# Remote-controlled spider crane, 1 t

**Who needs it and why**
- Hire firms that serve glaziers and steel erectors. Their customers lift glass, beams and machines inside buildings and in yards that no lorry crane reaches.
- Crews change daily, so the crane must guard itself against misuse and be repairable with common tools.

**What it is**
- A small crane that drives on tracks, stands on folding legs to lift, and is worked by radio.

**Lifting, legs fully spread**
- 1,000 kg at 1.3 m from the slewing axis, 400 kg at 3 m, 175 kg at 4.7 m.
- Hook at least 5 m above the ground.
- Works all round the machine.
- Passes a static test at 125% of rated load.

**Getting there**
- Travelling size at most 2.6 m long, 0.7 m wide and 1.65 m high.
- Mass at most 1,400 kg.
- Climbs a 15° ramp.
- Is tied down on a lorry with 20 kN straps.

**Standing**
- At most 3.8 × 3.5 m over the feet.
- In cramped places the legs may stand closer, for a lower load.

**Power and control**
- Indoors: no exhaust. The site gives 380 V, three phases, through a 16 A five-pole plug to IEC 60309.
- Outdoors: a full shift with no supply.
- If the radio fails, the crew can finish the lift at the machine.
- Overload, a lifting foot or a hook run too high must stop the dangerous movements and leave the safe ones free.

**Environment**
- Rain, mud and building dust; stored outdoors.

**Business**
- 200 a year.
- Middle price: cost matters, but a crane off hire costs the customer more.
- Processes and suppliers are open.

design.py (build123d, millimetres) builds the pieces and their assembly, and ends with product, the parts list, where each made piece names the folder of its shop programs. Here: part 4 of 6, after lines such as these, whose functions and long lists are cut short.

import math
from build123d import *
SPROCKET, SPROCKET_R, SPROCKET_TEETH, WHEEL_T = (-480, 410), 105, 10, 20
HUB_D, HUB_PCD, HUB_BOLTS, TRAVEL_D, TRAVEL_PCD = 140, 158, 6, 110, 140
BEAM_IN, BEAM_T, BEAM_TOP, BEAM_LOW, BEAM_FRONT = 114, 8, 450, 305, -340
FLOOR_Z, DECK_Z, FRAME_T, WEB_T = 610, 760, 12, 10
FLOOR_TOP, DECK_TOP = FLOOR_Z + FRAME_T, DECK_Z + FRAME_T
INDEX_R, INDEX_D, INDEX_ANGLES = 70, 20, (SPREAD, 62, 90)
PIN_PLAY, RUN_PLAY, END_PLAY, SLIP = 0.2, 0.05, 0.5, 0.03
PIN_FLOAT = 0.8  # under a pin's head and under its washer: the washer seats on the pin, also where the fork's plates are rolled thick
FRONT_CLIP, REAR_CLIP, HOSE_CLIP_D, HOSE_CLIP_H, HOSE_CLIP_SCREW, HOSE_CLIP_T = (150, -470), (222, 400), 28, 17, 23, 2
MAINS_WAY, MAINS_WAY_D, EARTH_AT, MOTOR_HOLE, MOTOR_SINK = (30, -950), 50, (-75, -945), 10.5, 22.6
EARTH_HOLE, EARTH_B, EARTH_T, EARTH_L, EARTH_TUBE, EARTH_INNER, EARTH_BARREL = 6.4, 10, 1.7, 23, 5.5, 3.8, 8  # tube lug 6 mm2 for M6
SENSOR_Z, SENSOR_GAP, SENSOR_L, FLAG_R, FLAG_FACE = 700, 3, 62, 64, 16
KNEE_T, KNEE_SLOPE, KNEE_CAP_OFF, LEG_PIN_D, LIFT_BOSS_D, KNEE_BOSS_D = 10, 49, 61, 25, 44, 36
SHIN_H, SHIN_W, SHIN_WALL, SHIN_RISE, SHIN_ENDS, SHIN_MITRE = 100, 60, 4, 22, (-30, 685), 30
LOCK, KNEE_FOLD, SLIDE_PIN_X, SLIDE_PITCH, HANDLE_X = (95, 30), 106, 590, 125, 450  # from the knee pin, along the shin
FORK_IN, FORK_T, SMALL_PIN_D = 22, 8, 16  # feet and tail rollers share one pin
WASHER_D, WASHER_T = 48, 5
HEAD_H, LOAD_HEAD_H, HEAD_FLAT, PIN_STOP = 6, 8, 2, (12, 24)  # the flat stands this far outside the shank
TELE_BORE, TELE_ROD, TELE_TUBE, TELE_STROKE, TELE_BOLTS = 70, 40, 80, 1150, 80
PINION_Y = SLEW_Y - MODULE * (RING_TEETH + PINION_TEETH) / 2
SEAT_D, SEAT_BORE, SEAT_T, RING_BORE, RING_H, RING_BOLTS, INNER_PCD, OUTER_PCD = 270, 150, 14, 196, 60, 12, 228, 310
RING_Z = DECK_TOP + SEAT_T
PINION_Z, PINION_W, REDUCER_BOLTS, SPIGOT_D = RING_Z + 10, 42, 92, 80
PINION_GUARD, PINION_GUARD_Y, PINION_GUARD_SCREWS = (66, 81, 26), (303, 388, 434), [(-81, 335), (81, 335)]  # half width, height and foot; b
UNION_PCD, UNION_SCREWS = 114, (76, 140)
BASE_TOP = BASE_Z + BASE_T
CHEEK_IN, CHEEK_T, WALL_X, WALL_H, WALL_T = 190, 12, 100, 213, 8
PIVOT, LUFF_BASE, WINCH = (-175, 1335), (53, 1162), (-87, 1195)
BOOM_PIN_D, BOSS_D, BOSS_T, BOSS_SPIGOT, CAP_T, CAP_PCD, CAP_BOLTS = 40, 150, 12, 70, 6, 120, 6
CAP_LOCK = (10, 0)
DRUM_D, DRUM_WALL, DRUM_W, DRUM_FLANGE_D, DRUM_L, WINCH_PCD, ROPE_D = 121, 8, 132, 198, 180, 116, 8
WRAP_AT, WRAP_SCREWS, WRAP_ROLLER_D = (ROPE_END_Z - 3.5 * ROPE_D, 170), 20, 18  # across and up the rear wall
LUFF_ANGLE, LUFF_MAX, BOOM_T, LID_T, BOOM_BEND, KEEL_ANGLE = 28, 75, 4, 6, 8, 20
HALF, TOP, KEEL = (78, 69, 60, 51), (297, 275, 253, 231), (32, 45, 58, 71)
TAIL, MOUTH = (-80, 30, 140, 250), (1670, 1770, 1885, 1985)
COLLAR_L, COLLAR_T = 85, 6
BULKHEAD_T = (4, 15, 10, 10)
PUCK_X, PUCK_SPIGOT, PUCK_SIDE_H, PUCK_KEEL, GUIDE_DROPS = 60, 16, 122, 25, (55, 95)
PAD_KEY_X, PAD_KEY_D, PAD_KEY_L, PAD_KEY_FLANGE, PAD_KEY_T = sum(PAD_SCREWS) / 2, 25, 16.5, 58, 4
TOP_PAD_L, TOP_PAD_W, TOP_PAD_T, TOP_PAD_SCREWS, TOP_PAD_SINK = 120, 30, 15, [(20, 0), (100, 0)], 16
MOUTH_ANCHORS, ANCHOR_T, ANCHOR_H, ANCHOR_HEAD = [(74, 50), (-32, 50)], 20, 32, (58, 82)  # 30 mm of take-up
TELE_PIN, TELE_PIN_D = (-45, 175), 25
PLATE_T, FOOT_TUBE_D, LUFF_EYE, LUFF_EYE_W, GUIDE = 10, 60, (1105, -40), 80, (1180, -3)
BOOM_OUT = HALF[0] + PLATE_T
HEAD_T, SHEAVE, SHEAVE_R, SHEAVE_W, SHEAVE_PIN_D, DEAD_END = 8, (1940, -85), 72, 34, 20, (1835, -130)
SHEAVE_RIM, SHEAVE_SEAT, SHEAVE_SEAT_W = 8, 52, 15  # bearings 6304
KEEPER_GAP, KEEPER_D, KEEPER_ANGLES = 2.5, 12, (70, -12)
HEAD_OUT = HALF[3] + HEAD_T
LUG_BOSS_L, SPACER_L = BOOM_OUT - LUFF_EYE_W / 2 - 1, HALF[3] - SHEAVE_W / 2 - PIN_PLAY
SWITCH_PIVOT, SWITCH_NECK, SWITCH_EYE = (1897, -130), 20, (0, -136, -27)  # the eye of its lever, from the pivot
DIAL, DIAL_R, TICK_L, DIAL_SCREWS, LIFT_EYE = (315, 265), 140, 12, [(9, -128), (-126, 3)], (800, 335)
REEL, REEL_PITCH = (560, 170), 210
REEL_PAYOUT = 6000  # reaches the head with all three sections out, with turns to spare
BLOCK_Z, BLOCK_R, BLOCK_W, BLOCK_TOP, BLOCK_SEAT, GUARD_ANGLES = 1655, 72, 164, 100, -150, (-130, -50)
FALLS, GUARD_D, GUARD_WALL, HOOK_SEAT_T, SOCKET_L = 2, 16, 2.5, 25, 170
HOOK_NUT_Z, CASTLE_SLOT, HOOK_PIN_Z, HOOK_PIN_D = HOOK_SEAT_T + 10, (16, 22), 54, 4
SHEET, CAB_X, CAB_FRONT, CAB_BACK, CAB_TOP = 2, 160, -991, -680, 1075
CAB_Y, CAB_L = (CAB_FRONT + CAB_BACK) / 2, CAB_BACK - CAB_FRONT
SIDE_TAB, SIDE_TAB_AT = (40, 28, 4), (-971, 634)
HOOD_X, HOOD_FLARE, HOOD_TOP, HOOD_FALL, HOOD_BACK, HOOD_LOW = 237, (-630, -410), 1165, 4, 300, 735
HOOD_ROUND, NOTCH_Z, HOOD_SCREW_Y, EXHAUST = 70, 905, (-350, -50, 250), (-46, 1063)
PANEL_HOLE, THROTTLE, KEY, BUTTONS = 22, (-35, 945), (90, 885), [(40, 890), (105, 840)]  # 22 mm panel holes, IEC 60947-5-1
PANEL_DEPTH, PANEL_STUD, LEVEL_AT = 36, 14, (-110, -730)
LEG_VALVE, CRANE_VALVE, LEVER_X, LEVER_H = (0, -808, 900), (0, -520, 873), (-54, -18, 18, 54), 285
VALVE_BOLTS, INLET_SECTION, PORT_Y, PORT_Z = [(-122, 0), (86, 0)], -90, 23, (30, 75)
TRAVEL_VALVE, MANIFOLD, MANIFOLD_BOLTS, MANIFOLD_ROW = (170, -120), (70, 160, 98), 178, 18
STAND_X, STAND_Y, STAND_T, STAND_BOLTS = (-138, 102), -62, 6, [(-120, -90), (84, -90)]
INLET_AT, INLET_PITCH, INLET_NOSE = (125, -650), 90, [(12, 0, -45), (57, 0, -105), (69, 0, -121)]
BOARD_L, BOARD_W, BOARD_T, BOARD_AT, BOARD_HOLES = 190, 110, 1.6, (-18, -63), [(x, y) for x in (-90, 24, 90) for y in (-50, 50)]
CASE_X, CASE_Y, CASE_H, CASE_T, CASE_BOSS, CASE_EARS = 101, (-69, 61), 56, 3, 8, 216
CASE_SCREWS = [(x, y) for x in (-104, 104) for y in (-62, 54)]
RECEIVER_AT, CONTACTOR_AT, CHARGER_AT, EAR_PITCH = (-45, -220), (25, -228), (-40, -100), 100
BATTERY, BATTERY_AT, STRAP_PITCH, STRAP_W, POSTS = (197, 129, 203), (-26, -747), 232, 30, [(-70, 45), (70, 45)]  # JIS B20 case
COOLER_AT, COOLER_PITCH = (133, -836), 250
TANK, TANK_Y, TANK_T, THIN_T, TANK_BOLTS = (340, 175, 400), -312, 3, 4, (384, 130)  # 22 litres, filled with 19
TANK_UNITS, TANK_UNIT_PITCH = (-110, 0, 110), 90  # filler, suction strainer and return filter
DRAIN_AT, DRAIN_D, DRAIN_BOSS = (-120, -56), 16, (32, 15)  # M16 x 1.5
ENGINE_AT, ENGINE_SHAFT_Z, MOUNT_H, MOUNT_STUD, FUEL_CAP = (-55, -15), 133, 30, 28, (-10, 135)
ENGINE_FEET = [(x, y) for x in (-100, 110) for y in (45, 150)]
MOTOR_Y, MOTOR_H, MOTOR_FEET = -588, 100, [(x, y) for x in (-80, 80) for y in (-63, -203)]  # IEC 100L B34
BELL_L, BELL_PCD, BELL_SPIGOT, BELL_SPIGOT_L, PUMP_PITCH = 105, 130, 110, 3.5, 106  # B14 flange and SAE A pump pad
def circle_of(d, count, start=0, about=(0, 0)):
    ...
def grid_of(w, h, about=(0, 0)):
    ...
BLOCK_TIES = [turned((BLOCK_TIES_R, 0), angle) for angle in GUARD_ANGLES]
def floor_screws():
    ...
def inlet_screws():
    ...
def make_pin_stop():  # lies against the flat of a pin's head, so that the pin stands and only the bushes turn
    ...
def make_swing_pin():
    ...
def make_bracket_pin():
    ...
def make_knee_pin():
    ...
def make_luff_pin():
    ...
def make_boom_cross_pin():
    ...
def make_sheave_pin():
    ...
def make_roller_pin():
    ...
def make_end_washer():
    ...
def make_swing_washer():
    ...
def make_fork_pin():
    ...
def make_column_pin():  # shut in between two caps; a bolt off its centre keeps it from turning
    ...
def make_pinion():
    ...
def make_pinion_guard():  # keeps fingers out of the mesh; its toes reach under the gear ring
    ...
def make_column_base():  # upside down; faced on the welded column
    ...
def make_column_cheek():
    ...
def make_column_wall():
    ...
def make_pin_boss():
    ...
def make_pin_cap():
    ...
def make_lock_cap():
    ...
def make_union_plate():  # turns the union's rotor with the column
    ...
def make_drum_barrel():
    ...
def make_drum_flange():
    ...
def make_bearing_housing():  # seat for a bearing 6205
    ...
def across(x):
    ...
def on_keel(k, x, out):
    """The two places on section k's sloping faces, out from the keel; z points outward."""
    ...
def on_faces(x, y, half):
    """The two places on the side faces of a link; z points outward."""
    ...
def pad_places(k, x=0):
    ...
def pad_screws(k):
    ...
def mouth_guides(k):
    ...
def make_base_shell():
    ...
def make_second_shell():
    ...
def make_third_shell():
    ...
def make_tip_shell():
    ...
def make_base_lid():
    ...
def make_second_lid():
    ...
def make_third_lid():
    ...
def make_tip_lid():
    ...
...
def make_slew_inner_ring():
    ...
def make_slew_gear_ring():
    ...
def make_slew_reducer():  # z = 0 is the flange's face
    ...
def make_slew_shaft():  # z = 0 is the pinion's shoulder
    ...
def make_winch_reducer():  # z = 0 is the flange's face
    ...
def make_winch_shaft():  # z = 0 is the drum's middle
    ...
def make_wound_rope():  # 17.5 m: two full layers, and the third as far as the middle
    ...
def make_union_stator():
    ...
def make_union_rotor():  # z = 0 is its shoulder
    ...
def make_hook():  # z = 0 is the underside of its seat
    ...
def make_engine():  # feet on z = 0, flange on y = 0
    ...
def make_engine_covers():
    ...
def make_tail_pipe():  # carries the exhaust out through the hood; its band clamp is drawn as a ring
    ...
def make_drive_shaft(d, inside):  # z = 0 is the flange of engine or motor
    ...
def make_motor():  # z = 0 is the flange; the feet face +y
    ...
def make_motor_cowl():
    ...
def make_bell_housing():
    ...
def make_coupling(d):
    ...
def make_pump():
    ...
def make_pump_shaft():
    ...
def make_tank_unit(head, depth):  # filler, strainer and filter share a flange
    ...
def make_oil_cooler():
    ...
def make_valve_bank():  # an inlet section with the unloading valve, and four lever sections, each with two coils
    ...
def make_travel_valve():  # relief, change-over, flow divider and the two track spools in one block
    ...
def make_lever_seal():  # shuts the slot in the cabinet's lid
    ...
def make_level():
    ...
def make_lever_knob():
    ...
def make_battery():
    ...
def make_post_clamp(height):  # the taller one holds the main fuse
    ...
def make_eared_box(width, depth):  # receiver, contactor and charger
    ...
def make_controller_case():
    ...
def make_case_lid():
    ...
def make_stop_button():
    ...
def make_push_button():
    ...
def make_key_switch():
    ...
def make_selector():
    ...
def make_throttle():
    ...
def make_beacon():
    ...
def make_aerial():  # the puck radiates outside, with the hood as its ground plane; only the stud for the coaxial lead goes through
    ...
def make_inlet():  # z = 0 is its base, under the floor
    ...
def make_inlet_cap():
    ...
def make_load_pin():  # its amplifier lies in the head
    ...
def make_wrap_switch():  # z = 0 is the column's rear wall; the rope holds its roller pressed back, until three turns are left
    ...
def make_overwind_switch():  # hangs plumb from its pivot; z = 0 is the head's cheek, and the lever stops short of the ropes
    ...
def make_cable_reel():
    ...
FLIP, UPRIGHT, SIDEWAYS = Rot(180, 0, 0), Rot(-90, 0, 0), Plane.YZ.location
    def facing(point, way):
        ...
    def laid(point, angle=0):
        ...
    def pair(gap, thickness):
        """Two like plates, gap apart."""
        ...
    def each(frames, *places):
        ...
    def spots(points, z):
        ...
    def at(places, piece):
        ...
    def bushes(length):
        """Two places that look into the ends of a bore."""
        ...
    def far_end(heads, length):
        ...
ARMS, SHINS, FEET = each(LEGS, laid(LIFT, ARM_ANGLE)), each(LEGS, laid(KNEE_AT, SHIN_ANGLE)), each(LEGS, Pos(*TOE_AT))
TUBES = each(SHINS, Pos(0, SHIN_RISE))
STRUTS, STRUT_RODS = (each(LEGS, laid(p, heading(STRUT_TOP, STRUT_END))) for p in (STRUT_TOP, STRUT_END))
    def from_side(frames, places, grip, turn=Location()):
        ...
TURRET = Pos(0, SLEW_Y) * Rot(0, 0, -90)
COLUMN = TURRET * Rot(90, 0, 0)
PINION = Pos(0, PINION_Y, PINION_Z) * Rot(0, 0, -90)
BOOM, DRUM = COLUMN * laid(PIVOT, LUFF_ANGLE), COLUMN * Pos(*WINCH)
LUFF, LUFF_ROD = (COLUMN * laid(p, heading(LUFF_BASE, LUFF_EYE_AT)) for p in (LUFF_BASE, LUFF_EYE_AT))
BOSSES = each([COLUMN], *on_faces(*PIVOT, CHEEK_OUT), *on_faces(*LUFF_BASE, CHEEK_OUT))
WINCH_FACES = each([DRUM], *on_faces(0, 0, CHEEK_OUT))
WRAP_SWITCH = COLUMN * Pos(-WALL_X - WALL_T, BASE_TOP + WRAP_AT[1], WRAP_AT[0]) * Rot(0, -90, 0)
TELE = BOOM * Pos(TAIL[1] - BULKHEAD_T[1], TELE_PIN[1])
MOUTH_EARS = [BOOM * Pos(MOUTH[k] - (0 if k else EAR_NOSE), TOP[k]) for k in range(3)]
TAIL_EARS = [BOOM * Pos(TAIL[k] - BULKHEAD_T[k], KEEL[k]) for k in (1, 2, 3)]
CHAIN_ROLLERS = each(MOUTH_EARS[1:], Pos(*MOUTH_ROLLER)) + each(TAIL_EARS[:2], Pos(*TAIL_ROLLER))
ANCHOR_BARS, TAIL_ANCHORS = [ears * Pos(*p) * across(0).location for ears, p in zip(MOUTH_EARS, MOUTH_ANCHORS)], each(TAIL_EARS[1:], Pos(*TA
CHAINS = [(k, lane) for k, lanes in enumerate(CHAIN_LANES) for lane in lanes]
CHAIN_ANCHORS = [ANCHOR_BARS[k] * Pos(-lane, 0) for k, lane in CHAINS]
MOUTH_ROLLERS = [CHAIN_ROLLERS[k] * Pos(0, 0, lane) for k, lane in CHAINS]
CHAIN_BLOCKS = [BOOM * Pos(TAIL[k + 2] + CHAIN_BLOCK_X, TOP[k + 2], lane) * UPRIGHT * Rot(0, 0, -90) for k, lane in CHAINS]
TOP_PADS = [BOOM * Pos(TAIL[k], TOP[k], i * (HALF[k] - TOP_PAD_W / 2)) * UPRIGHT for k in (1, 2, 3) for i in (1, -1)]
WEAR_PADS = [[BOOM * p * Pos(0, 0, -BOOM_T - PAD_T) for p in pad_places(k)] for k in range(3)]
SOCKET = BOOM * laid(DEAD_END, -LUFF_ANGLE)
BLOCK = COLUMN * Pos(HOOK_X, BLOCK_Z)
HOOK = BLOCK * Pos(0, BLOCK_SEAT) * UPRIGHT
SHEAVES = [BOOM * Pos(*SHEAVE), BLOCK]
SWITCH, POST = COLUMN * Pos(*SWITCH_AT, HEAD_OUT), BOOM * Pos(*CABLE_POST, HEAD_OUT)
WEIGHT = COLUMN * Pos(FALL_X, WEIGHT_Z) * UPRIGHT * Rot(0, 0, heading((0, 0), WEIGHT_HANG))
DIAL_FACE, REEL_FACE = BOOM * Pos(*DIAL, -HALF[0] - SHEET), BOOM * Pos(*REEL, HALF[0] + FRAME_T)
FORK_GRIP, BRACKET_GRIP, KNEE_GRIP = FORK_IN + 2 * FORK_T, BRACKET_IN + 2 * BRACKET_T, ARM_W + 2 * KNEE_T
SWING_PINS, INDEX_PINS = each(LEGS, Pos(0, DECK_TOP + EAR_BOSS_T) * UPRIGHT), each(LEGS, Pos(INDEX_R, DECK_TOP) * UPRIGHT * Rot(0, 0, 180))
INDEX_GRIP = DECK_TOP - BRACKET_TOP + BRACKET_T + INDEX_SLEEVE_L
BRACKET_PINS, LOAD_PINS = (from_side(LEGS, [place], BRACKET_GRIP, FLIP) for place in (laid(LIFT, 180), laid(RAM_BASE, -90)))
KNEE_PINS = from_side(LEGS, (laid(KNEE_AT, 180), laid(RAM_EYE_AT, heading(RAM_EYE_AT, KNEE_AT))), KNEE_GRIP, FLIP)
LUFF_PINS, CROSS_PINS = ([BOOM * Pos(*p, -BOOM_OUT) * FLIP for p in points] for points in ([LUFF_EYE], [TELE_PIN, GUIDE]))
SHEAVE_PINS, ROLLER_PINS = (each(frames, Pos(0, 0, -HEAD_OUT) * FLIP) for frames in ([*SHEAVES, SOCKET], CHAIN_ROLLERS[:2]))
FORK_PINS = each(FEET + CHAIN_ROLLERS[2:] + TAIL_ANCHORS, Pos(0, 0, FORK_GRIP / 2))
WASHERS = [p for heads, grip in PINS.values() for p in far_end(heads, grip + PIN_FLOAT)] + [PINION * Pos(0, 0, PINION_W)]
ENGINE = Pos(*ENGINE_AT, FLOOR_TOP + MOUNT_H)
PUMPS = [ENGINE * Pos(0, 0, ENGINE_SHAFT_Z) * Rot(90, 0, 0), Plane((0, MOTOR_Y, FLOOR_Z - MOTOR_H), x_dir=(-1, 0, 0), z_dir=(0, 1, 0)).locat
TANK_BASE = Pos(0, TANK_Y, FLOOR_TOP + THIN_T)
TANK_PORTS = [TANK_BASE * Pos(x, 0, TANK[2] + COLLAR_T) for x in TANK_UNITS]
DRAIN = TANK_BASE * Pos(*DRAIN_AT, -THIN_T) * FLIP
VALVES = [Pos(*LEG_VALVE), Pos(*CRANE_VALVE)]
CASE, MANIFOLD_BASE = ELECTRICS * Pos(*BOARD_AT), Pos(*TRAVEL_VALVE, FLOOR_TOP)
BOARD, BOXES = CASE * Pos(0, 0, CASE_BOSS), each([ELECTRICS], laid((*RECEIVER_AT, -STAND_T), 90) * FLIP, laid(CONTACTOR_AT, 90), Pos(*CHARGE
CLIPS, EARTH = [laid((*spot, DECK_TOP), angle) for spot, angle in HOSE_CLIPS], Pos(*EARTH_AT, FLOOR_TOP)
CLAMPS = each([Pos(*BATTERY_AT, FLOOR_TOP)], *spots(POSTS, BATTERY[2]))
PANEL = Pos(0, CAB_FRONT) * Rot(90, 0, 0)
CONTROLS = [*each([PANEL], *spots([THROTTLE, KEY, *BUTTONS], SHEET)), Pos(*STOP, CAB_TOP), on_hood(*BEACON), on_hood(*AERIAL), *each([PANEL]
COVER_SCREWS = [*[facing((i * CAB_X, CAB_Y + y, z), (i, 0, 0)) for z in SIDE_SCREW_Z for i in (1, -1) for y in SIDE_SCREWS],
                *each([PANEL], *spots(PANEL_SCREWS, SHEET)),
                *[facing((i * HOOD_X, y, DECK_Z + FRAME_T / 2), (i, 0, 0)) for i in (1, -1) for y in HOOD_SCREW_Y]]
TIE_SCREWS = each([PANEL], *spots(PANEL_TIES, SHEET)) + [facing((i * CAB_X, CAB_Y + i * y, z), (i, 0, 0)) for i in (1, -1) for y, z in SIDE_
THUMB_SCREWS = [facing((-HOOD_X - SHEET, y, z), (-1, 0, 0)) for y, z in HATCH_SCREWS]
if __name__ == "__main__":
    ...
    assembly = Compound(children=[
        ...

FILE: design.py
        *at(each(STRUTS + STRUT_RODS, Pos(0, 0, 6) * FLIP), make_shoulder_screw(8, 12)),  # Strut screw
        *at(INDEX_PINS, make_lock_pin(INDEX_D, INDEX_GRIP + 1)),  # Index pin
        *at(from_side(SHINS, [Pos(*LOCK)], KNEE_GRIP), make_lock_pin(LEG_PIN_D, KNEE_GRIP)),  # Knee lock pin
        *at(from_side(TUBES, [Pos(SLIDE_PIN_X, 0)], SHIN_W), make_lock_pin(INDEX_D, SHIN_W)),  # Slide lock pin

        *at(SWING_PINS, make_swing_pin()),  # Swing pin
        *at(BRACKET_PINS, make_bracket_pin()),  # Bracket pin
        *at(LOAD_PINS, make_load_pin()),  # Load pin
        *at(KNEE_PINS, make_knee_pin()),  # Knee pin
        *at(LUFF_PINS, make_luff_pin()),  # Luff pin
        *at(each(BRACKET_PINS + LOAD_PINS + KNEE_PINS, Pos(LEG_PIN_D / 2 + HEAD_FLAT + END_PLAY, 0)) + each(LUFF_PINS, Pos(BOOM_PIN_D / 2 + HEAD_FLAT + END_PLAY, 0)), make_pin_stop()),  # Pin stop
        *at(CROSS_PINS, make_boom_cross_pin()),  # Boom cross pin
        *at(SHEAVE_PINS, make_sheave_pin()),  # Sheave pin
        *at(ROLLER_PINS, make_roller_pin()),  # Roller pin
        *at(WASHERS[:4], make_swing_washer()),  # Swing washer
        *at(WASHERS[4:], make_end_washer()),  # End washer
        *at(each(WASHERS, Pos(0, 0, WASHER_T)), make_hex_bolt(10, 20)),  # End bolt
        *at(FORK_PINS, make_fork_pin()),  # Fork pin
        *at(far_end(FORK_PINS, FORK_GRIP + END_PLAY + RUN_PLAY), make_circlip()),  # Circlip

        Pos(0, PINION_Y, DECK_Z) * make_slew_reducer(),  # Slew reducer-1
        *at(spots(grid_of(REDUCER_BOLTS, REDUCER_BOLTS, (0, PINION_Y)), DECK_TOP), make_hex_bolt(10, 25)),  # Reducer bolt
        PINION * make_slew_shaft(),  # Slew shaft-1
        PINION * make_pinion(),  # Pinion-1
        Pos(0, 0, DECK_TOP) * make_pinion_guard(),  # Pinion guard-1
        *at(CLIPS, make_hose_clip()),  # Hose clip
        *at(spots(PINION_GUARD_SCREWS, DECK_TOP + SHEET) + each(CLIPS, Pos(HOSE_CLIP_SCREW, 0, HOSE_CLIP_T)), make_cap_screw(6, 12)),  # Deck screw
        TURRET * Pos(0, 0, RING_Z) * make_slew_inner_ring(),  # Slew inner ring-1
        TURRET * Pos(0, 0, RING_Z) * make_slew_gear_ring(),  # Slew gear ring-1
        *at(each([TURRET], *spots(circle_of(INNER_PCD, RING_BOLTS), RING_Z + 42)), make_cap_screw(12, 65)),  # Ring screw
        TURRET * Pos(0, 0, FLOOR_TOP) * make_union_stator(),  # Union stator-1
        *at(each([TURRET], *spots(circle_of(UNION_PCD, 4, 45), FLOOR_TOP + FRAME_T)), make_cap_screw(8, 22)),  # Union screw
        TURRET * Pos(0, 0, BASE_TOP) * make_union_rotor(),  # Union rotor-1
        TURRET * Pos(0, 0, BASE_TOP) * make_union_plate(),  # Union plate-1
        *at(each([TURRET], *spots([p for pcd in UNION_SCREWS for p in circle_of(pcd, 2)], BASE_TOP + THIN_T)), make_cap_screw(6, 16)),  # Union plate screw
        TURRET * Pos(0, 0, BASE_TOP) * FLIP * make_column_base(),  # Column base-1
        *at(each([TURRET], *spots(circle_of(OUTER_PCD, RING_BOLTS), BASE_TOP)), make_cap_screw(12, 40)),  # Column screw
        *at(each([COLUMN], *pair(CHEEK_IN, CHEEK_T)), make_column_cheek()),  # Column cheek
        *at([COLUMN * Pos(i * WALL_X, BASE_TOP) * Rot(0, 90 * i, 0) for i in (1, -1)], make_column_wall()),  # Column wall
        *at(BOSSES, make_pin_boss()),  # Pin boss
        *at(each([COLUMN], *spots([PIVOT, LUFF_BASE], END_PLAY)), make_column_pin()),  # Column pin
        *at(each(BOSSES[1::2], Pos(0, 0, BOSS_T)), make_pin_cap()),  # Pin cap
        *at(each(BOSSES[::2], Pos(0, 0, BOSS_T)), make_lock_cap()),  # Lock cap
        *at(each(BOSSES[::2], Pos(*CAP_LOCK, BOSS_T + CAP_T)), make_hex_bolt(10, 20)),  # Lock bolt
        *at(each(BOSSES, *spots(circle_of(CAP_PCD, CAP_BOLTS), BOSS_T + CAP_T)), make_hex_bolt(8, 16)),  # Cap bolt
        WINCH_FACES[0] * make_winch_reducer(),  # Winch reducer-1
        WINCH_FACES[1] * make_bearing_housing(),  # Bearing housing-1
        *at(each(WINCH_FACES, *spots(circle_of(WINCH_PCD, 4, 45), BOSS_T)), make_cap_screw(10, 25)),  # Winch screw
        DRUM * make_winch_shaft(),  # Winch shaft-1
        DRUM * Pos(0, 0, -DRUM_L / 2) * FLIP * make_ring(25, 33.6, 15),  # Winch bearing inner-1
        DRUM * Pos(0, 0, -DRUM_L / 2) * FLIP * make_ring(33.8, 52, 15),  # Winch bearing outer-1
        DRUM * make_drum_barrel(),  # Drum barrel-1
        *at(each([DRUM], *on_faces(0, 0, DRUM_W / 2)), make_drum_flange()),  # Drum flange
        DRUM * make_wound_rope(),  # Wound rope-1
        WRAP_SWITCH * make_wrap_switch(),  # Wrap switch-1
        *at(each([WRAP_SWITCH], *spots(circle_of(WRAP_SCREWS, 2), 30)), make_cap_screw(5, 40)),  # Wrap screw
        LUFF * make_luff_barrel(),  # Luff barrel-1
        LUFF * make_luff_valve(),  # Luff valve-1
        LUFF_ROD * make_luff_rod(),  # Luff rod-1

        BOOM * make_base_shell(),  # Base shell-1
        BOOM * make_second_shell(),  # Second shell-1
        BOOM * make_third_shell(),  # Third shell-1
        BOOM * make_tip_shell(),  # Tip shell-1
        BOOM * Pos(TAIL[0], TOP[0] - LID_T) * UPRIGHT * make_base_lid(),  # Base lid-1
        BOOM * Pos(TAIL[1], TOP[1] - LID_T) * UPRIGHT * make_second_lid(),  # Second lid-1
        BOOM * Pos(TAIL[2], TOP[2] - LID_T) * UPRIGHT * make_third_lid(),  # Third lid-1
        BOOM * Pos(TAIL[3], TOP[3] - LID_T) * UPRIGHT * make_tip_lid(),  # Tip lid-1
        BOOM * make_base_collar(),  # Base collar-1
        BOOM * make_second_collar(),  # Second collar-1
        BOOM * make_third_collar(),  # Third collar-1
        BOOM * across(TAIL[0] - BULKHEAD_T[0]).location * make_base_bulkhead(),  # Base bulkhead-1
        BOOM * across(TAIL[1] - BULKHEAD_T[1]).location * make_second_bulkhead(),  # Second bulkhead-1
        BOOM * across(TAIL[2] - BULKHEAD_T[2]).location * make_third_bulkhead(),  # Third bulkhead-1
        BOOM * across(TAIL[3] - BULKHEAD_T[3]).location * make_tip_bulkhead(),  # Tip bulkhead-1
        *at(each(MOUTH_EARS[:1], *pair(2 * HALF[3], HEAD_T)), make_base_ear()),  # Base ear
        *at(each(MOUTH_EARS[1:2], *pair(2 * HALF[3], HEAD_T)), make_second_ear()),  # Second ear
        *at(each(MOUTH_EARS[2:], *pair(2 * HALF[3], HEAD_T)), make_third_ear()),  # Third ear
        ANCHOR_BARS[0] * make_anchor_bar(),  # Anchor bar-1
        ANCHOR_BARS[1] * make_anchor_post(),  # Anchor post-1
        *at(CHAIN_ANCHORS, make_chain_anchor()),  # Chain anchor
        *at(each(CHAIN_ANCHORS, FLIP), make_nut(12, 10.8)),  # Anchor nut
        *at(each(CHAIN_ANCHORS, Pos(0, 0, ANCHOR_T)), make_nut(12, 6)),  # Anchor lock nut
        *at(each(TAIL_EARS, *pair(FORK_IN, FORK_T)), make_tail_ear()),  # Tail ear
        *at(MOUTH_ROLLERS, make_mouth_roller()),  # Mouth roller
        *at(each(MOUTH_ROLLERS, Pos(0, 0, -15)), make_ring(30, 34, 30)),  # Roller bush
        *at([CHAIN_ROLLERS[1 - k] * Pos(0, 0, lane) for k, lane in CHAINS], make_roller_spacer()),  # Roller spacer
        *at(CHAIN_ROLLERS[2:], make_tail_roller()),  # Tail roller
        *at(each(CHAIN_ROLLERS[2:], Pos(0, 0, -10)), make_ring(16, 18, 20)),  # Tail bush
        *at(CHAIN_BLOCKS, make_chain_block()),  # Chain block
        *at([BOOM * Pos(0, KEEL[k]) * across(MOUTH[k]).location for k in (0, 1)], make_chain_fork()),  # Chain fork
        *at(TOP_PADS, make_top_pad()),  # Top pad
        *at(each(TOP_PADS, *spots(TOP_PAD_SCREWS, TOP_PAD_T - (TOP_PAD_SINK - 6 * SUNK_HEAD) / 2)), make_sunk_screw(6, 20)),  # Top pad screw
        *at([BOOM * p for k in (1, 2, 3) for p in on_keel(k, TAIL[k] + PUCK_X, PUCK_KEEL)], make_keel_puck()),  # Keel puck
        *at([BOOM * p for k in (1, 2, 3) for p in on_faces(TAIL[k] + PUCK_X, PUCK_SIDE_H, HALF[k])] + [BOOM * p * FLIP * Pos(0, 0, BOOM_T) for k in range(3) for p in mouth_guides(k)], make_side_puck()),  # Side puck
        *at([BOOM * p * Pos(0, 0, 12) for k in range(3) for p in mouth_guides(k)], make_hex_bolt(6, 12)),  # Puck screw
        *at([BOOM * p * Pos(0, 0, COLLAR_T) for k in range(3) for p in mouth_guides(k)], make_nut(6, 3)),  # Puck nut
        *at(WEAR_PADS[0], make_base_pad()),  # Base pad
        *at(WEAR_PADS[1], make_second_pad()),  # Second pad
        *at(WEAR_PADS[2], make_third_pad()),  # Third pad
        *at([BOOM * p * Pos(0, 0, -BOOM_T) for k in range(3) for p in pad_screws(k)], make_insert()),  # Pad insert
        *at([BOOM * p * Pos(0, 0, COLLAR_T) for k in range(3) for p in pad_places(k, PAD_KEY_X)], make_pad_key()),  # Pad key
        *at([BOOM * p * Pos(0, 0, COLLAR_T + PAD_KEY_T) for k in range(3) for p in pad_screws(k)], make_hex_bolt(6, 20)),  # Pad screw
        *at(each([BOOM], *pair(2 * HALF[0], PLATE_T)), make_heel_plate()),  # Heel plate
        BOOM * make_heel_tube(),  # Heel tube-1
        *at(each([BOOM], *bushes(2 * BOOM_OUT - 2)), make_ring(40, 44, 40)),  # Heel bush
        *at(each([BOOM], *pair(2 * HALF[0], PLATE_T)), make_luff_lug()),  # Luff lug
        *at(each([BOOM], *on_faces(*LUFF_EYE, BOOM_OUT - LUG_BOSS_L / 2)), make_lug_boss()),  # Lug boss
        BOOM * laid((1238, -56), 90 - LUFF_ANGLE) * UPRIGHT * make_lug_tie(),  # Lug tie-1
        BOOM * Pos(*GUIDE) * make_rope_roller(),  # Rope roller-1
        *at(each([BOOM * Pos(*LIFT_EYE)], *pair(2 * HALF[0], PLATE_T)), make_lifting_eye()),  # Lifting eye
        DIAL_FACE * make_dial(),  # Dial-1
        *at([DIAL_FACE * Pos(*p) * FLIP for p in DIAL_SCREWS], make_button_screw(6, 4)),  # Dial screw
        *at(each([DIAL_FACE * FLIP], Pos(0, 0, 0), Pos(0, 0, 1)), make_ring(5.3, 10, 1)),  # Pointer washer
        DIAL_FACE * laid((0, 0, -5.5), -LUFF_ANGLE) * make_pointer(),  # Pointer-1
        DIAL_FACE * FLIP * make_shoulder_screw(5, 6),  # Pointer screw-1
        REEL_FACE * FLIP * make_reel_pad(),  # Reel pad-1
        REEL_FACE * make_cable_reel(),  # Cable reel-1
        *at(each([REEL_FACE], *spots(circle_of(REEL_PITCH, 2), 5)), make_hex_bolt(8, 16)),  # Reel bolt
        TELE * make_tele_barrel(),  # Tele barrel-1
        BOOM * Pos(*TELE_PIN) * make_tele_rod(),  # Tele rod-1
        *at(each([TELE * SIDEWAYS * FLIP], *spots(grid_of(TELE_BOLTS, TELE_BOLTS), 15)), make_cap_screw(10, 30)),  # Tele screw
        *at(each([BOOM], *pair(2 * HALF[3], HEAD_T)), make_head_cheek()),  # Head cheek
        BOOM * across(MOUTH[3]).location * make_head_plate(),  # Head plate-1
        *at([SHEAVES[0] * Rot(0, 0, angle) * Pos(SHEAVE_R + SHEAVE_RIM + KEEPER_GAP + KEEPER_D / 2, 0, -HALF[3]) for angle in KEEPER_ANGLES], make_rope_keeper()),  # Rope keeper
        POST * make_cable_post(),  # Cable post-1
        SHEAVES[0] * make_head_sheave(),  # Head sheave-1
        SHEAVES[1] * make_block_sheave(),  # Block sheave-1
        *at(each(SHEAVES, *bushes(SHEAVE_W)), make_ring(SHEAVE_PIN_D, 30, SHEAVE_SEAT_W)),  # Sheave bearing inner
        *at(each(SHEAVES, *bushes(SHEAVE_W)), make_ring(30.2, SHEAVE_SEAT, SHEAVE_SEAT_W)),  # Sheave bearing outer
        *at(each([*SHEAVES, SOCKET], *on_faces(0, 0, (SHEAVE_W + SPACER_L) / 2)), make_sheave_spacer()),  # Sheave spacer
        SOCKET * make_wedge_socket(),  # Wedge socket-1
        SWITCH * make_overwind_switch(),  # Overwind switch-1
        SWITCH * make_shoulder_screw(8, SWITCH_NECK),  # Switch screw-1
        WEIGHT * make_overwind_weight(),  # Overwind weight-1

        *at(each([BLOCK], *pair(2 * HALF[3], HEAD_T)), make_block_cheek()),  # Block cheek
        BLOCK * Pos(0, BLOCK_TOP) * UPRIGHT * make_block_top(),  # Block top-1
        HOOK * make_hook_seat(),  # Hook seat-1
        *at(each([BLOCK], *spots(BLOCK_TIES, 0)), make_guard_tube()),  # Guard tube
        *at(each([BLOCK], *spots(BLOCK_TIES, HEAD_OUT)), make_hex_bolt(10, 130)),  # Guard bolt
        *at([BLOCK * Pos(*p, -HEAD_OUT) * FLIP for p in BLOCK_TIES], make_nut(10, 8.4, 3)),  # Guard nut
        HOOK * Pos(0, 0, HOOK_SEAT_T) * make_ring(21, 35, 7),  # Thrust race-1
        HOOK * Pos(0, 0, HOOK_SEAT_T + 7) * make_ring(20, 35, 3),  # Thrust washer-1
        HOOK * Pos(0, 0, HOOK_NUT_Z) * Rot(0, 0, 90) * make_castle_nut(),  # Hook nut-1
        HOOK * Pos(-14, 0, HOOK_PIN_Z) * SIDEWAYS * make_ring(2.4, HOOK_PIN_D, 28),  # Hook pin-1
        HOOK * Rot(0, 0, 90) * make_hook(),  # Hook-1

        *at(each([ENGINE], *spots(ENGINE_FEET, -MOUNT_H)), make_rubber_mount()),  # Engine mount
        *at(each([ENGINE], *spots(ENGINE_FEET, 15), *each(spots(ENGINE_FEET, -MOUNT_H - FRAME_T), FLIP)), make_nut(10, 8.4, 3)),  # Engine nut
        ENGINE * make_engine(),  # Engine-1
        ENGINE * make_engine_covers(),  # Engine covers-1
        facing((HOOD_X - 32, *EXHAUST), (1, 0, 0)) * make_tail_pipe(),  # Tail pipe-1
        PUMPS[0] * make_drive_shaft(25, 60),  # Engine shaft-1
        PUMPS[0] * make_coupling(25),  # Engine coupling-1
        PUMPS[1] * make_motor(),  # Motor-1
        PUMPS[1] * make_motor_cowl(),  # Motor cowl-1
        PUMPS[1] * make_drive_shaft(28, 200),  # Motor shaft-1
        PUMPS[1] * make_coupling(28),  # Motor coupling-1
        *at(each([Pos(0, MOTOR_Y)], *spots(MOTOR_FEET, FLOOR_TOP - (MOTOR_SINK - 10 * SUNK_HEAD) / 2)), make_sunk_screw(10, 40)),  # Motor bolt
        *at([Pos(x, MOTOR_Y + y, FLOOR_Z - 13) * FLIP for x, y in MOTOR_FEET], make_nut(10, 8.4, 3)),  # Motor nut
        *at(PUMPS, make_bell_housing()),  # Bell housing
        *at(each(PUMPS, *spots(circle_of(BELL_PCD, 4, 45), 10)), make_cap_screw(8, 22)),  # Bell screw
        PUMPS[0] * make_pump(),  # Engine pump-1
        PUMPS[1] * make_pump(),  # Motor pump-1
        PUMPS[0] * make_pump_shaft(),  # Engine pump shaft-1
        PUMPS[1] * make_pump_shaft(),  # Motor pump shaft-1
        *at(each(PUMPS, *spots(circle_of(PUMP_PITCH, 2), BELL_L + 12)), make_cap_screw(10, 25)),  # Pump screw
        TANK_BASE * Pos(0, 0, -THIN_T) * make_tank_floor(),  # Tank floor-1
        DRAIN * make_drain_boss(),  # Drain boss-1
        DRAIN * Pos(0, 0, DRAIN_BOSS[1]) * make_drain_plug(),  # Drain plug-1
        *at([TANK_BASE, TANK_BASE * Rot(0, 0, 180)], make_tank_wall()),  # Tank wall
        TANK_BASE * Pos(0, 0, TANK[2]) * make_tank_lid(),  # Tank lid-1
        *at(each([TANK_BASE], *spots(grid_of(*TANK_BOLTS), 0)), make_hex_bolt(8, 16)),  # Tank bolt
        TANK_PORTS[0] * make_tank_unit(45, 80),  # Filler-1
        TANK_PORTS[1] * make_tank_unit(45, 360),  # Strainer-1
        TANK_PORTS[2] * make_tank_unit(65, 200),  # Return filter-1
        *at(each(TANK_PORTS, *spots(circle_of(TANK_UNIT_PITCH, 2, 90), 6)), make_cap_screw(6, 12)),  # Tank unit screw
        VALVES[0] * make_high_stand(),  # High stand-1
        VALVES[1] * make_low_stand(),  # Low stand-1
        *at([Pos(x, valve[1] + y, z + STAND_T) for valve, z in ((LEG_VALVE, FLOOR_TOP), (CRANE_VALVE, DECK_TOP)) for x, y in STAND_BOLTS], make_hex_bolt(8, 16)),  # Stand bolt
        *at(VALVES, make_valve_bank()),  # Valve bank
        *at(each(VALVES, *spots(VALVE_BOLTS, 10)), make_cap_screw(8, 30)),  # Valve screw
        *at(each(each(VALVES, *spots(VALVE_BOLTS, -STAND_T)), FLIP), make_nut(8, 6.8, 2.4)),  # Valve nut
        *at(each(VALVES, *[Pos(x, 0, LEVER_H) for x in LEVER_X]), make_lever_knob()),  # Lever knob
        MANIFOLD_BASE * make_travel_valve(),  # Travel valve-1
        *at(each([MANIFOLD_BASE], *spots(circle_of(MANIFOLD_BOLTS, 2, 90), 6)), make_cap_screw(6, 16)),  # Travel valve screw
        Pos(*COOLER_AT, FLOOR_TOP) * make_oil_cooler(),  # Oil cooler-1
        Pos(*BATTERY_AT, FLOOR_TOP) * make_battery(),  # Battery-1
        Pos(*BATTERY_AT, FLOOR_TOP) * make_battery_strap(),  # Battery strap-1
        Pos(*BATTERY_AT, FLOOR_TOP + BATTERY[2]) * make_battery_saddle(),  # Battery saddle-1
        CLAMPS[0] * make_post_clamp(42),  # Main fuse-1
        CLAMPS[1] * make_post_clamp(22),  # Earth clamp-1
        *at(spots(floor_screws()[:2], FLOOR_TOP + SHEET) + spots(floor_screws()[2:], FLOOR_TOP + 4) + [Pos(*p, FLOOR_Z - 5) * FLIP for p in inlet_screws()], make_cap_screw(6, 12)),  # Floor screw

        Pos(*INLET_AT, FLOOR_Z) * make_inlet(),  # Inlet-1
        Pos(*INLET_AT, FLOOR_Z) * make_inlet_cap(),  # Inlet cap-1
        CASE * make_controller_case(),  # Controller case-1
        CASE * Pos(0, 0, CASE_H) * make_case_lid(),  # Case lid-1
        *at(each([CASE], *spots(CASE_SCREWS, CASE_H + CASE_T)), make_cap_screw(4, 12)),  # Case screw
        BOARD * make_controller_board(),  # Controller board-1
        *at(each([BOARD], *spots(BOARD_HOLES, BOARD_T)), make_cap_screw(3, 6)),  # Board screw
        BOXES[0] * make_eared_box(100, 45),  # Receiver-1
        BOXES[1] * make_eared_box(60, 85),  # Contactor-1
        BOXES[2] * make_eared_box(180, 45),  # Charger-1
        Pos(*MAINS_WAY, FLOOR_TOP) * make_grommet(MAINS_WAY_D, FRAME_T),  # Mains grommet-1
        EARTH * make_earth_lug(),  # Earth terminal-1
        EARTH * Pos(0, 0, EARTH_T) * make_cap_screw(6, 12),  # Earth screw-1
        *at(each(BOXES, *spots(circle_of(EAR_PITCH, 2, 90), 3)) + each([CASE], *spots(circle_of(CASE_EARS, 2), CASE_T)), make_button_screw(8)),  # Box screw

        *at([laid((0, CAB_Y), angle) for angle in (0, 180)], make_cabinet_side()),  # Cabinet side
        Pos(-CAB_X, *SIDE_TAB_AT) * make_side_tab(),  # Side tab-1
        Pos(0, CAB_Y) * make_cabinet_lid(),  # Cabinet lid-1
        Pos(*LEG_VALVE[:2], CAB_TOP) * make_lever_seal(),  # Lever seal-1
        Pos(*LEVEL_AT, CAB_TOP) * make_level(),  # Level-1
        PANEL * make_cabinet_panel(),  # Cabinet panel-1
        Location() * make_right_hood_side(),  # Right hood side-1
        Location() * make_left_hood_side(),  # Left hood side-1
        Location() * make_hood_top(),  # Hood top-1
        Location() * make_intake_duct(),  # Intake duct-1
        Pos(-HOOD_X - SHEET, 0) * SIDEWAYS * make_hatch(),  # Hatch-1
        *at(THUMB_SCREWS, make_thumb_screw()),  # Thumb screw
        *at(COVER_SCREWS, make_button_screw(10)),  # Cover screw
        *at(each(COVER_SCREWS[4:14] + THUMB_SCREWS, Pos(0, 0, -2 * SHEET) * FLIP), make_clinch_nut()),  # Clinch nut
        *at(TIE_SCREWS, make_button_screw(10)),  # Tie screw
        *at(each(TIE_SCREWS, Pos(0, 0, -SHEET) * FLIP), make_tie_mount()),  # Tie mount
        CONTROLS[0] * make_throttle(),  # Throttle-1
        CONTROLS[1] * make_key_switch(),  # Key switch-1
        *at(CONTROLS[2:4], make_push_button()),  # Push button
        CONTROLS[4] * make_stop_button(),  # Stop button-1
        CONTROLS[5] * make_beacon(),  # Beacon-1
        CONTROLS[6] * make_aerial(),  # Aerial-1
        CONTROLS[7] * make_selector(),  # Mode switch-1
        CONTROLS[8] * make_selector(),  # Radio switch-1
        *at(each(CONTROLS, Pos(0, 0, -SHEET) * FLIP), make_nut(PANEL_HOLE, 5)),  # Panel nut
    ])

    # ======== Pieces
    S355, SHEET_STEEL, PIN_STEEL, ACETAL = "structural steel S355", "steel DC01", "alloy steel 42CrMo4", "acetal (POM)"
    RED, BLACK, ZINC = "#d2151e paint", "#1d1d1d paint", "zinc steel"
    MADE = [
        ("structural steel S460", BLACK, "Floor, Deck"),
        (S355, BLACK, "Side web, Cross web, Neck web, End web, Ring seat, Ear boss, Lashing loop, Lashing eye, Swing stop, Cross tube, Riser, Inner track plate, Outer track plate, Track lid, "
                      "Tension plate, Yoke bar, Yoke arm, Idler hub, Idler disc, Inner leg, Toe plate, Toe lug, Foot plate, Foot lug, Drum barrel, Drum flange, Block cheek, "
                      "Block top, Hook seat, Overwind weight, Pointer, Union plate, Tank floor, Drain boss, Tank lid, High stand, Low stand"),
        (S355, RED, "Swing hub, Index sleeve, Bracket cheek, Bracket web, Bracket tie, Arm, Lift boss, Sensor flag, Knee plate, Knee cap, Knee stop, Strut lug, Shin, Shin bar, Shin doubler, Knee boss, Handle, Stop pad, Pin stop, Column base, Column cheek, "
                    "Column wall, Pin boss, Pin cap, Lock cap, Bearing housing, Base shell, Second shell, Third shell, Tip shell, Base lid, Second lid, Third lid, Tip lid, Base collar, "
                    "Second collar, Third collar, Base bulkhead, Second bulkhead, Third bulkhead, Tip bulkhead, Base ear, Second ear, Third ear, Anchor bar, Anchor post, Tail ear, Chain fork, Heel plate, "
                    "Heel tube, Luff lug, Lug boss, Lug tie, Lifting eye, Reel pad, Head cheek, Head plate, Rope keeper, Cable post, Pad key, Side tab"),
        ("mild steel S235", BLACK, "Tank wall, Battery strap, Battery saddle, Pinion guard, Tension cover"),
        ("mild steel S235", ZINC, "End washer, Swing washer, Sheave spacer, Roller spacer, Guard tube"),
        (SHEET_STEEL, RED, "Cabinet side, Cabinet lid, Cabinet panel, Right hood side, Left hood side, Hood top, Hatch, Intake duct"),
        (PIN_STEEL, ZINC, "Swing pin, Bracket pin, Knee pin, Luff pin, Boom cross pin, Sheave pin, Roller pin, Fork pin, Column pin, Track axle"),
        (PIN_STEEL, "blackened steel", "Pinion, Mouth roller, Tail roller, Track roller, Block sheave"),
        ("wear steel 450 HB", BLACK, "Sprocket"),
        (ACETAL, "#cdbf9b plastic", "Top pad, Keel puck, Side puck, Base pad, Second pad, Third pad, Head sheave"),
        (ACETAL, "black plastic", "Rope roller"),
        ("aluminium 5052-H32", "aluminium", "Dial"),
        ("FR4", "green plastic", "Controller board"),
    ]
    STANDARD = {  # class 8.8, but 10.9 at the slew ring and nuts of class 10 on the chain anchors; screws in tapped holes go in with medium threadlocker
        "Tension bolt": "ISO4017 M16x80", "Tension nut": "ISO4032 M16", "Axle bolt": "ISO4017 M12x25", "Travel motor bolt": "ISO4017 M10x20", "Sprocket screw": "ISO4762 M8x30",
        "Frame bolt": "ISO4017 M16x45", "Frame nut": "ISO7040 M16", "End bolt": "ISO4017 M10x20", "Reducer bolt": "ISO4017 M10x25", "Ring screw": "ISO4762 M12x65",
        "Union screw": "ISO4762 M8x22", "Union plate screw": "ISO4762 M6x16", "Column screw": "ISO4762 M12x40", "Cap bolt": "ISO4017 M8x16", "Winch screw": "ISO4762 M10x25",
        "Tension cover bolt": "ISO4017 M6x10", "Stop bolt": "ISO4017 M10x16", "Lock bolt": "ISO4017 M10x20",
        "Puck screw": "ISO4017 M6x12", "Pad screw": "ISO4017 M6x20", "Dial screw": "ISO7380 M4x6", "Reel bolt": "ISO4017 M8x16", "Tele screw": "ISO4762 M10x30",
        "Travel valve screw": "ISO4762 M6x16", "Guard bolt": "ISO4017 M10x130", "Guard nut": "ISO7040 M10", "Case screw": "ISO4762 M4x12", "Engine nut": "ISO7040 M10",
        "Motor bolt": "ISO10642 M10x40", "Motor nut": "ISO7040 M10", "Bell screw": "ISO4762 M8x22", "Pump screw": "ISO4762 M10x25", "Tank bolt": "ISO4017 M8x16",
        "Tank unit screw": "ISO4762 M6x12", "Stand bolt": "ISO4017 M8x16", "Valve screw": "ISO4762 M8x30", "Floor screw": "ISO4762 M6x12", "Board screw": "ISO4762 M3x6",
        "Box screw": "ISO7380 M5x8", "Cover screw": "ISO7380 M5x10", "Clinch nut": "CLINCH M5", "Circlip": "DIN6799 12", "Pointer washer": "ISO7089 M5",
        "Sensor nut": "ISO4035 M12x1", "Deck screw": "ISO4762 M6x12", "Anchor nut": "ISO4032 M12", "Anchor lock nut": "ISO4035 M12", "Top pad screw": "ISO10642 M6x20",
        "Puck nut": "ISO4035 M6", "Pad insert": "INSERT M6x6", "Valve nut": "ISO7040 M8", "Earth screw": "ISO4762 M6x12", "Tie screw": "ISO7380 M5x10", "Wrap screw": "ISO4762 M5x40",
    }
    COARSE = {3: 0.5, 4: 0.7, 5: 0.8, 6: 1, 8: 1.25, 10: 1.5, 12: 1.75, 20: 2.5}

    def threads(d, z0, z1, points=((0, 0),), male=False, pitch=None):
        return [{"male": male, "d": d, "pitch": pitch or COARSE[d], "from": [*p, z0], "to": [*p, z1]} for p in points]

    def unit(title, *parts):
        """One bought unit; each part is (piece, material, finish, grams) and perhaps its threads."""
        return {p[0]: {"bought": title, "material": p[1], "finish": p[2], "grams": p[3], **({"threads": p[4]} if len(p) > 4 else {})} for p in parts}

    PANEL_THREAD, LINED = threads(PANEL_HOLE, 0, -PANEL_STUD, male=True, pitch=1), "mild steel strip with sintered bronze and PTFE lining"
    pieces = {
        **{name: {"folder": name.lower().replace(" ", "_"), "material": material, "finish": finish} for material, finish, names in MADE for name in names.split(", ")},
        **{name: {"bought": size} for name, size in STANDARD.items()},
        **unit("rubber track 150 x 72 x 35, endless belt with steel cords and cores", ("Track", "rubber", "#2b2a27 rubber", 21000)),
        **unit("hydraulic track motor with planetary gearbox and spring brake, 450 N m at 180 bar",
               ("Travel motor", "cast iron", BLACK, 11000, threads(10, -BEAM_IN / 2, 14 - BEAM_IN / 2, circle_of(TRAVEL_PCD, HUB_BOLTS))),
               ("Travel hub", "cast iron", BLACK, 8000, threads(8, -WHEEL_T / 2, -WHEEL_T / 2 - 12, circle_of(HUB_PCD, HUB_BOLTS)))),
        **unit("wrapped composite bush 25 x 28 x 25", ("Wheel bush", LINED, "bronze", 23)),
        **unit("wrapped composite bush 30 x 34 x 30", ("Roller bush", LINED, "bronze", 46)),
        **unit("rotary shaft seal 25 x 32 x 4, NBR", ("Wheel seal", "NBR rubber", "black rubber", 2)),
        **unit("wrapped composite bush 25 x 28 x 20", ("Lift bush", LINED, "bronze", 19)),
        **unit("wrapped composite bush 16 x 18 x 20", ("Tail bush", LINED, "bronze", 8)),
        **unit("wrapped composite bush 40 x 44 x 40", ("Heel bush", LINED, "bronze", 80)),
        **unit("wrapped composite bush 45 x 50 x 30", ("Swing bush", LINED, "bronze", 85)),
        **unit("sealed ball bearing 6304-2RS, 20 x 52 x 15, static rating 7.8 kN",
               ("Sheave bearing inner", "bearing steel 100Cr6", "ground steel", 45), ("Sheave bearing outer", "bearing steel 100Cr6", "ground steel", 100)),
        **unit("sealed ball bearing 6205-2RS, 25 x 52 x 15, static rating 7.8 kN",
               ("Winch bearing inner", "bearing steel 100Cr6", "ground steel", 42), ("Winch bearing outer", "bearing steel 100Cr6", "ground steel", 88)),
        **unit("castle nut DIN 935 M20, class 8", ("Hook nut", "steel", ZINC, 72, threads(20, 0, CASTLE_SLOT[1]))),
        **unit("spring pin ISO 8752 4 x 28", ("Hook pin", "spring steel", "blackened steel", 1.8)),
        **unit("knurled thumb screw DIN 464 M5 x 10", ("Thumb screw", "steel", ZINC, 15, threads(5, 0, -10, male=True))),
        **unit("screw plug DIN 908 M16 x 1.5 with copper ring", ("Drain plug", "steel", ZINC, 24, threads(DRAIN_D, 0, -10.5, male=True, pitch=1.5))),
        **unit("cable tie mount with M5 thread", ("Tie mount", "PA6", "black plastic", 1.6, threads(5, 0, 10))),
        **unit("slit lever gaiter for four levers, EPDM sheet, self-adhesive", ("Lever seal", "EPDM rubber", "black rubber", 30)),
        **unit("circular spirit level 30 x 8, self-adhesive", ("Level", "PMMA", "#c8dc6e plastic", 7)),
        **unit("exhaust tail pipe for a 28 mm outlet, with band clamp", ("Tail pipe", "stainless steel 304", "blackened steel", 90)),
        **unit("rubber grommet for a 50 mm hole, 12 mm plate", ("Mains grommet", "rubber", "black rubber", 9)),
        **unit("rubber-lined hose clamp 28 x 15 with long legs, for M6", ("Hose clip", "steel", ZINC, 20)),
        **unit("bare ring terminal 6 mm2, M6", ("Earth terminal", "copper, tinned", "tin", 2.1)),
        **unit("anchor bolt M12, class 10.9, for leaf chain LH0866, 67 kN", ("Chain anchor", "alloy steel", ZINC, 110, threads(12, ANCHOR_HEAD[0], -19, male=True))),
        **unit("weld-on anchor block with pin for leaf chain LH0866, 67 kN", ("Chain block", S355, RED, 230)),
        **unit("wedge socket EN 13411-6 for 8 mm rope, with rope clip", ("Wedge socket", "cast steel", "grey steel", 700)),
        **unit("sealed battery charger, 230 V to 13.8 V, 10 A, fused, IP67", ("Charger", "aluminium", "aluminium", 1100)),
        **unit("inductive sensor M12 x 1, 12 V, 4 mm range, IP67, with lead", ("Leg sensor", "brass", "nickel", 30, threads(12, 12 - SENSOR_L, 0, male=True, pitch=1))),
        **unit("load measuring pin 25 mm, 100 kN, 12 V, output 0 to 10 V, IP67, with lead", ("Load pin", "stainless steel 17-4PH", "steel", 400, threads(10, -BRACKET_GRIP - PIN_FLOAT, 20 - BRACKET_GRIP - PIN_FLOAT))),
        **unit("rubber buffer 22 x 43 with M8 stud", ("Buffer", "rubber", "#c9b9a8 rubber", 30, threads(8, 0, -10, male=True))),
        **unit("hydraulic cylinder 70/35 x 225 with double check valve, 25 mm bushed eyes with grease nipples, 25 MPa",
               ("Leg barrel", "steel", BLACK, 7500), ("Leg lock valve", "steel", ZINC, 1000), ("Leg rod", "steel, hard chromed", "chrome", 4400)),
        **unit("hydraulic cylinder 100/56 x 350 with counterbalance valve and pressure sensor, 40 mm bushed eyes with grease nipples, 20 MPa",
               ("Luff barrel", "steel", BLACK, 32000), ("Luff valve", "steel", ZINC, 1500), ("Luff rod", "steel, hard chromed", "chrome", 18000)),
        **unit("hydraulic cylinder 70/40 x 1150, flange mount, fed through the rod, with holding valve, 20 MPa", ("Tele barrel", "steel", BLACK, 14500), ("Tele rod", "steel, hard chromed", "chrome", 14000)),
        **unit("gas spring with eyes 8/18, stroke 250, length 630, 550 N, damped in compression", ("Strut tube", "mild steel S235", BLACK, 200), ("Strut rod", "steel C35", "chrome", 135)),
        **unit("shoulder screw ISO 7379 8 x 12, M6", ("Strut screw", "steel", ZINC, 12, threads(6, 0, -11, male=True))),
        **unit("shoulder screw ISO 7379 8 x 20, M6", ("Switch screw", "steel", ZINC, 15, threads(6, 0, -11, male=True))),
        **unit("shoulder screw 5 x 6, M4", ("Pointer screw", "steel", ZINC, 3.4, threads(4, 0, -8, male=True))),
        **unit("detent pin 20 x 70 with ring, tempered", ("Index pin", PIN_STEEL, ZINC, 240)),
        **unit("detent pin 25 x 90 with ring, tempered", ("Knee lock pin", PIN_STEEL, ZINC, 440)),
        **unit("detent pin 20 x 60 with ring, tempered", ("Slide lock pin", PIN_STEEL, ZINC, 220)),
        **unit("hydraulic orbital motor 50 cm3 with spring brake, crossover relief valves at 35 bar and planetary gearbox 20:1, 400 N m",
               ("Slew reducer", "cast iron", BLACK, 15000, threads(10, 0, -16, grid_of(REDUCER_BOLTS, REDUCER_BOLTS))),
               ("Slew shaft", "steel", "steel", 1100, threads(10, PINION_W - 1, PINION_W - 23))),
        **unit("four-point ball slewing bearing 196 x 360 x 60, sealed, outer gear module 4, 88 teeth",
               ("Slew inner ring", "steel", "blackened steel", 8500), ("Slew gear ring", "steel", "blackened steel", 14500, threads(12, RING_H, RING_H - 26, circle_of(OUTER_PCD, RING_BOLTS)))),
        **unit("hydraulic rotary union, 6 ways, 250 bar, with 8-way slip ring", ("Union stator", "steel", "steel", 7000), ("Union rotor", "steel", "steel", 6000, threads(6, 0, -14, circle_of(UNION_SCREWS[0], 2)))),
        **unit("hydraulic winch drive: orbital motor 50 cm3, spring brake, counterbalance valve and planetary gearbox 5:1, 480 N m", ("Winch reducer", "cast iron", BLACK, 10000), ("Winch shaft", "steel", "steel", 1700)),
        **unit("non-rotating wire rope 8 mm, 35 x 7, 45 kN, as wound on the drum", ("Wound rope", "steel", "grey steel", 4800)),
        **unit(f"spring cable reel with length and angle sensors, {REEL_PAYOUT / 1000:g} m pay-out, 12 V", ("Cable reel", "aluminium", BLACK, 2500)),
        **unit("overwind limit switch with lever and hanging eye, IP67, 12 V", ("Overwind switch", "PA6", "black plastic", 350)),
        **unit("limit switch with sprung roller lever, IP67, 12 V", ("Wrap switch", "PA6", "black plastic", 120)),
        **unit("banded ball thrust bearing for crane hooks, 20 x 35 x 10, 29 kN", ("Thrust race", "bearing steel 100Cr6", "ground steel", 24), ("Thrust washer", "bearing steel 100Cr6", "ground steel", 15)),
        **unit("forged shank hook 1.6 t with safety latch, M20, cross-drilled", ("Hook", "forged steel", BLACK, 1400, threads(20, 30, 62, male=True))),
        **unit("rubber buffer mount 50 x 30 M10, two studs 28 mm", ("Engine mount", "rubber", "black rubber", 150, threads(10, 0, -MOUNT_STUD, male=True) + threads(10, MOUNT_H, MOUNT_H + MOUNT_STUD, male=True))),
        **unit("petrol engine 270 cc, 6.3 kW, shaft 25 mm, electric start, 12 V 18 A charging coil, silencer in a heat guard",
               ("Engine", "cast aluminium", "aluminium", 21000, [{"male": False, "d": 8, "pitch": 1.25, "from": [x, 0, z], "to": [x, 18, z]} for x, z in circle_of(BELL_PCD, 4, 45, (0, ENGINE_SHAFT_Z))]),
               ("Engine covers", "pressed steel", BLACK, 8000), ("Engine shaft", "forged steel", "steel", 500)),
        **unit("IEC motor 100L B34, 3 kW, 1430 rpm, 380 V", ("Motor", "aluminium", "#203c6c paint", 22700, threads(8, 0, -13, circle_of(BELL_PCD, 4, 45))),
               ("Motor cowl", "mild steel", "#203c6c paint", 700), ("Motor shaft", "steel C45", "steel", 1300)),
        **unit("jaw coupling size 24, keyed bores 25 and 19", ("Engine coupling", "aluminium", "aluminium", 400)),
        **unit("jaw coupling size 24, keyed bores 28 and 19", ("Motor coupling", "aluminium", "aluminium", 400)),
        **unit("bell housing, B14 flange 160 to SAE A", ("Bell housing", "aluminium", "aluminium", 1000, threads(10, BELL_L, BELL_L - 14, circle_of(PUMP_PITCH, 2)))),
        **unit("hydraulic gear pump 4 cm3, SAE A, 250 bar, with outlet check valve", ("Engine pump", "aluminium", "aluminium", 2700), ("Engine pump shaft", "steel", "steel", 220)),  # 12 l/min; 14 of the engine's 19 N m
        **unit("hydraulic gear pump 6 cm3, SAE A, 250 bar, with outlet check valve", ("Motor pump", "aluminium", "aluminium", 2800), ("Motor pump shaft", "steel", "steel", 220)),  # 8 l/min; 3 kW at 180 bar
        **unit("filler breather with sieve and dipstick", ("Filler", "steel", "chrome", 300)),
        **unit("tank-top suction strainer, two G3/4 ports", ("Strainer", "aluminium", "aluminium", 700)),
        **unit("tank-top return filter 25 um, G1/2", ("Return filter", "aluminium", "aluminium", 900)),
        **unit("sectional valve bank, 4 spools with hand levers, direction switches and 12 V 1.3 A proportional coils, normally open unloading valve, two tank ports, 200 bar",
               ("Valve bank", "cast iron", ZINC, 13000, threads(8, LEVER_H, LEVER_H + 20, [(x, 0) for x in LEVER_X], male=True))),
        **unit("cartridge valve block, 200 bar: relief valve, three-way change-over, 50:50 flow divider and two proportional track spools, 12 V 1.3 A coils with hand overrides", ("Travel valve", "aluminium", "aluminium", 5500)),
        **unit("tapered lever knob 24 x 47, M8", ("Lever knob", "bakelite", "black plastic", 18, threads(8, 0, 21))),
        **unit("oil cooler with 12 V 40 W fan, on foot", ("Oil cooler", "aluminium", BLACK, 3500)),
        **unit("starter battery 12 V 40 Ah", ("Battery", "PP", "black plastic", 10000)),
        **unit("battery post clamp with isolator, starter stud and 15 A fuse", ("Main fuse", "brass", "red plastic", 150)),
        **unit("battery post clamp with two studs", ("Earth clamp", "brass", "brass", 90)),
        **unit("angled appliance inlet IEC 60309, 16 A 380 V, 5 poles, with cap", ("Inlet", "PA6", "#d6d3cc plastic", 260), ("Inlet cap", "PA6", "#b8453c plastic", 40)),
        **unit("enclosure 202 x 130 x 56, IP66, with wall ears, board bosses, split cable entry and vent membrane",
               ("Controller case", "PC", "grey plastic", 260, threads(3, CASE_BOSS, 2, BOARD_HOLES) + threads(4, CASE_H, CASE_H - 12, CASE_SCREWS))),
        **unit("lid with foamed-in gasket for the enclosure 202 x 130, IP66", ("Case lid", "PC", "grey plastic", 95)),
        **unit("radio remote receiver 433 MHz, 12 V, serial output and stop contact", ("Receiver", "ABS", "yellow plastic", 400)),
        **unit("enclosed motor starter: circuit breaker 6.3 to 10 A, contactor 9 A with 12 V coil, phase monitor, earth terminal and a fused 230 V outlet", ("Contactor", "PA6", "grey plastic", 600)),
        **unit("throttle lever with friction clutch for a Bowden cable", ("Throttle", "PA6", "black plastic", 120, PANEL_THREAD)),
        **unit("key switch 22 mm, off - on - start, 12 V 20 A", ("Key switch", "zinc", "chrome", 80, PANEL_THREAD)),
        **unit("push button 22 mm, 1 NO", ("Push button", "PA6", "black plastic", 40, PANEL_THREAD)),
        **unit("selector switch 22 mm, legs - tracks - crane, 2 NO", ("Mode switch", "PA6", "black plastic", 50, PANEL_THREAD)),
        **unit("selector switch 22 mm, hand - radio, 1 NO and 1 NC", ("Radio switch", "PA6", "black plastic", 50, PANEL_THREAD)),
        **unit("emergency stop 22 mm, 40 mm head, twist release, 2 NC, 10 A", ("Stop button", "PA6", "red plastic", 60, PANEL_THREAD)),
        **unit("LED beacon with buzzer, 12 V 3 W, stud mount", ("Beacon", "PC", "#8e1f33 plastic", 150, PANEL_THREAD)),
        **unit("puck aerial 433 MHz on a stalk", ("Aerial", "ASA", "white plastic", 90, PANEL_THREAD)),
        **unit("panel nut M22 x 1", ("Panel nut", "brass", "nickel", 10, threads(PANEL_HOLE, 0, 5, pitch=1))),
    }
    pieces["Track"]["flexible"] = True

    # ======== Bodies, joints, joins and order, one sub-assembly after the other
    X, Y, Z = Vector(1, 0, 0), Vector(0, 1, 0), Vector(0, 0, 1)
    WORLD = Location()
    bodies, joins, joints, stops, loops, couples, drives = {"frame": ["Floor-1"]}, [], [], [], [], [], []
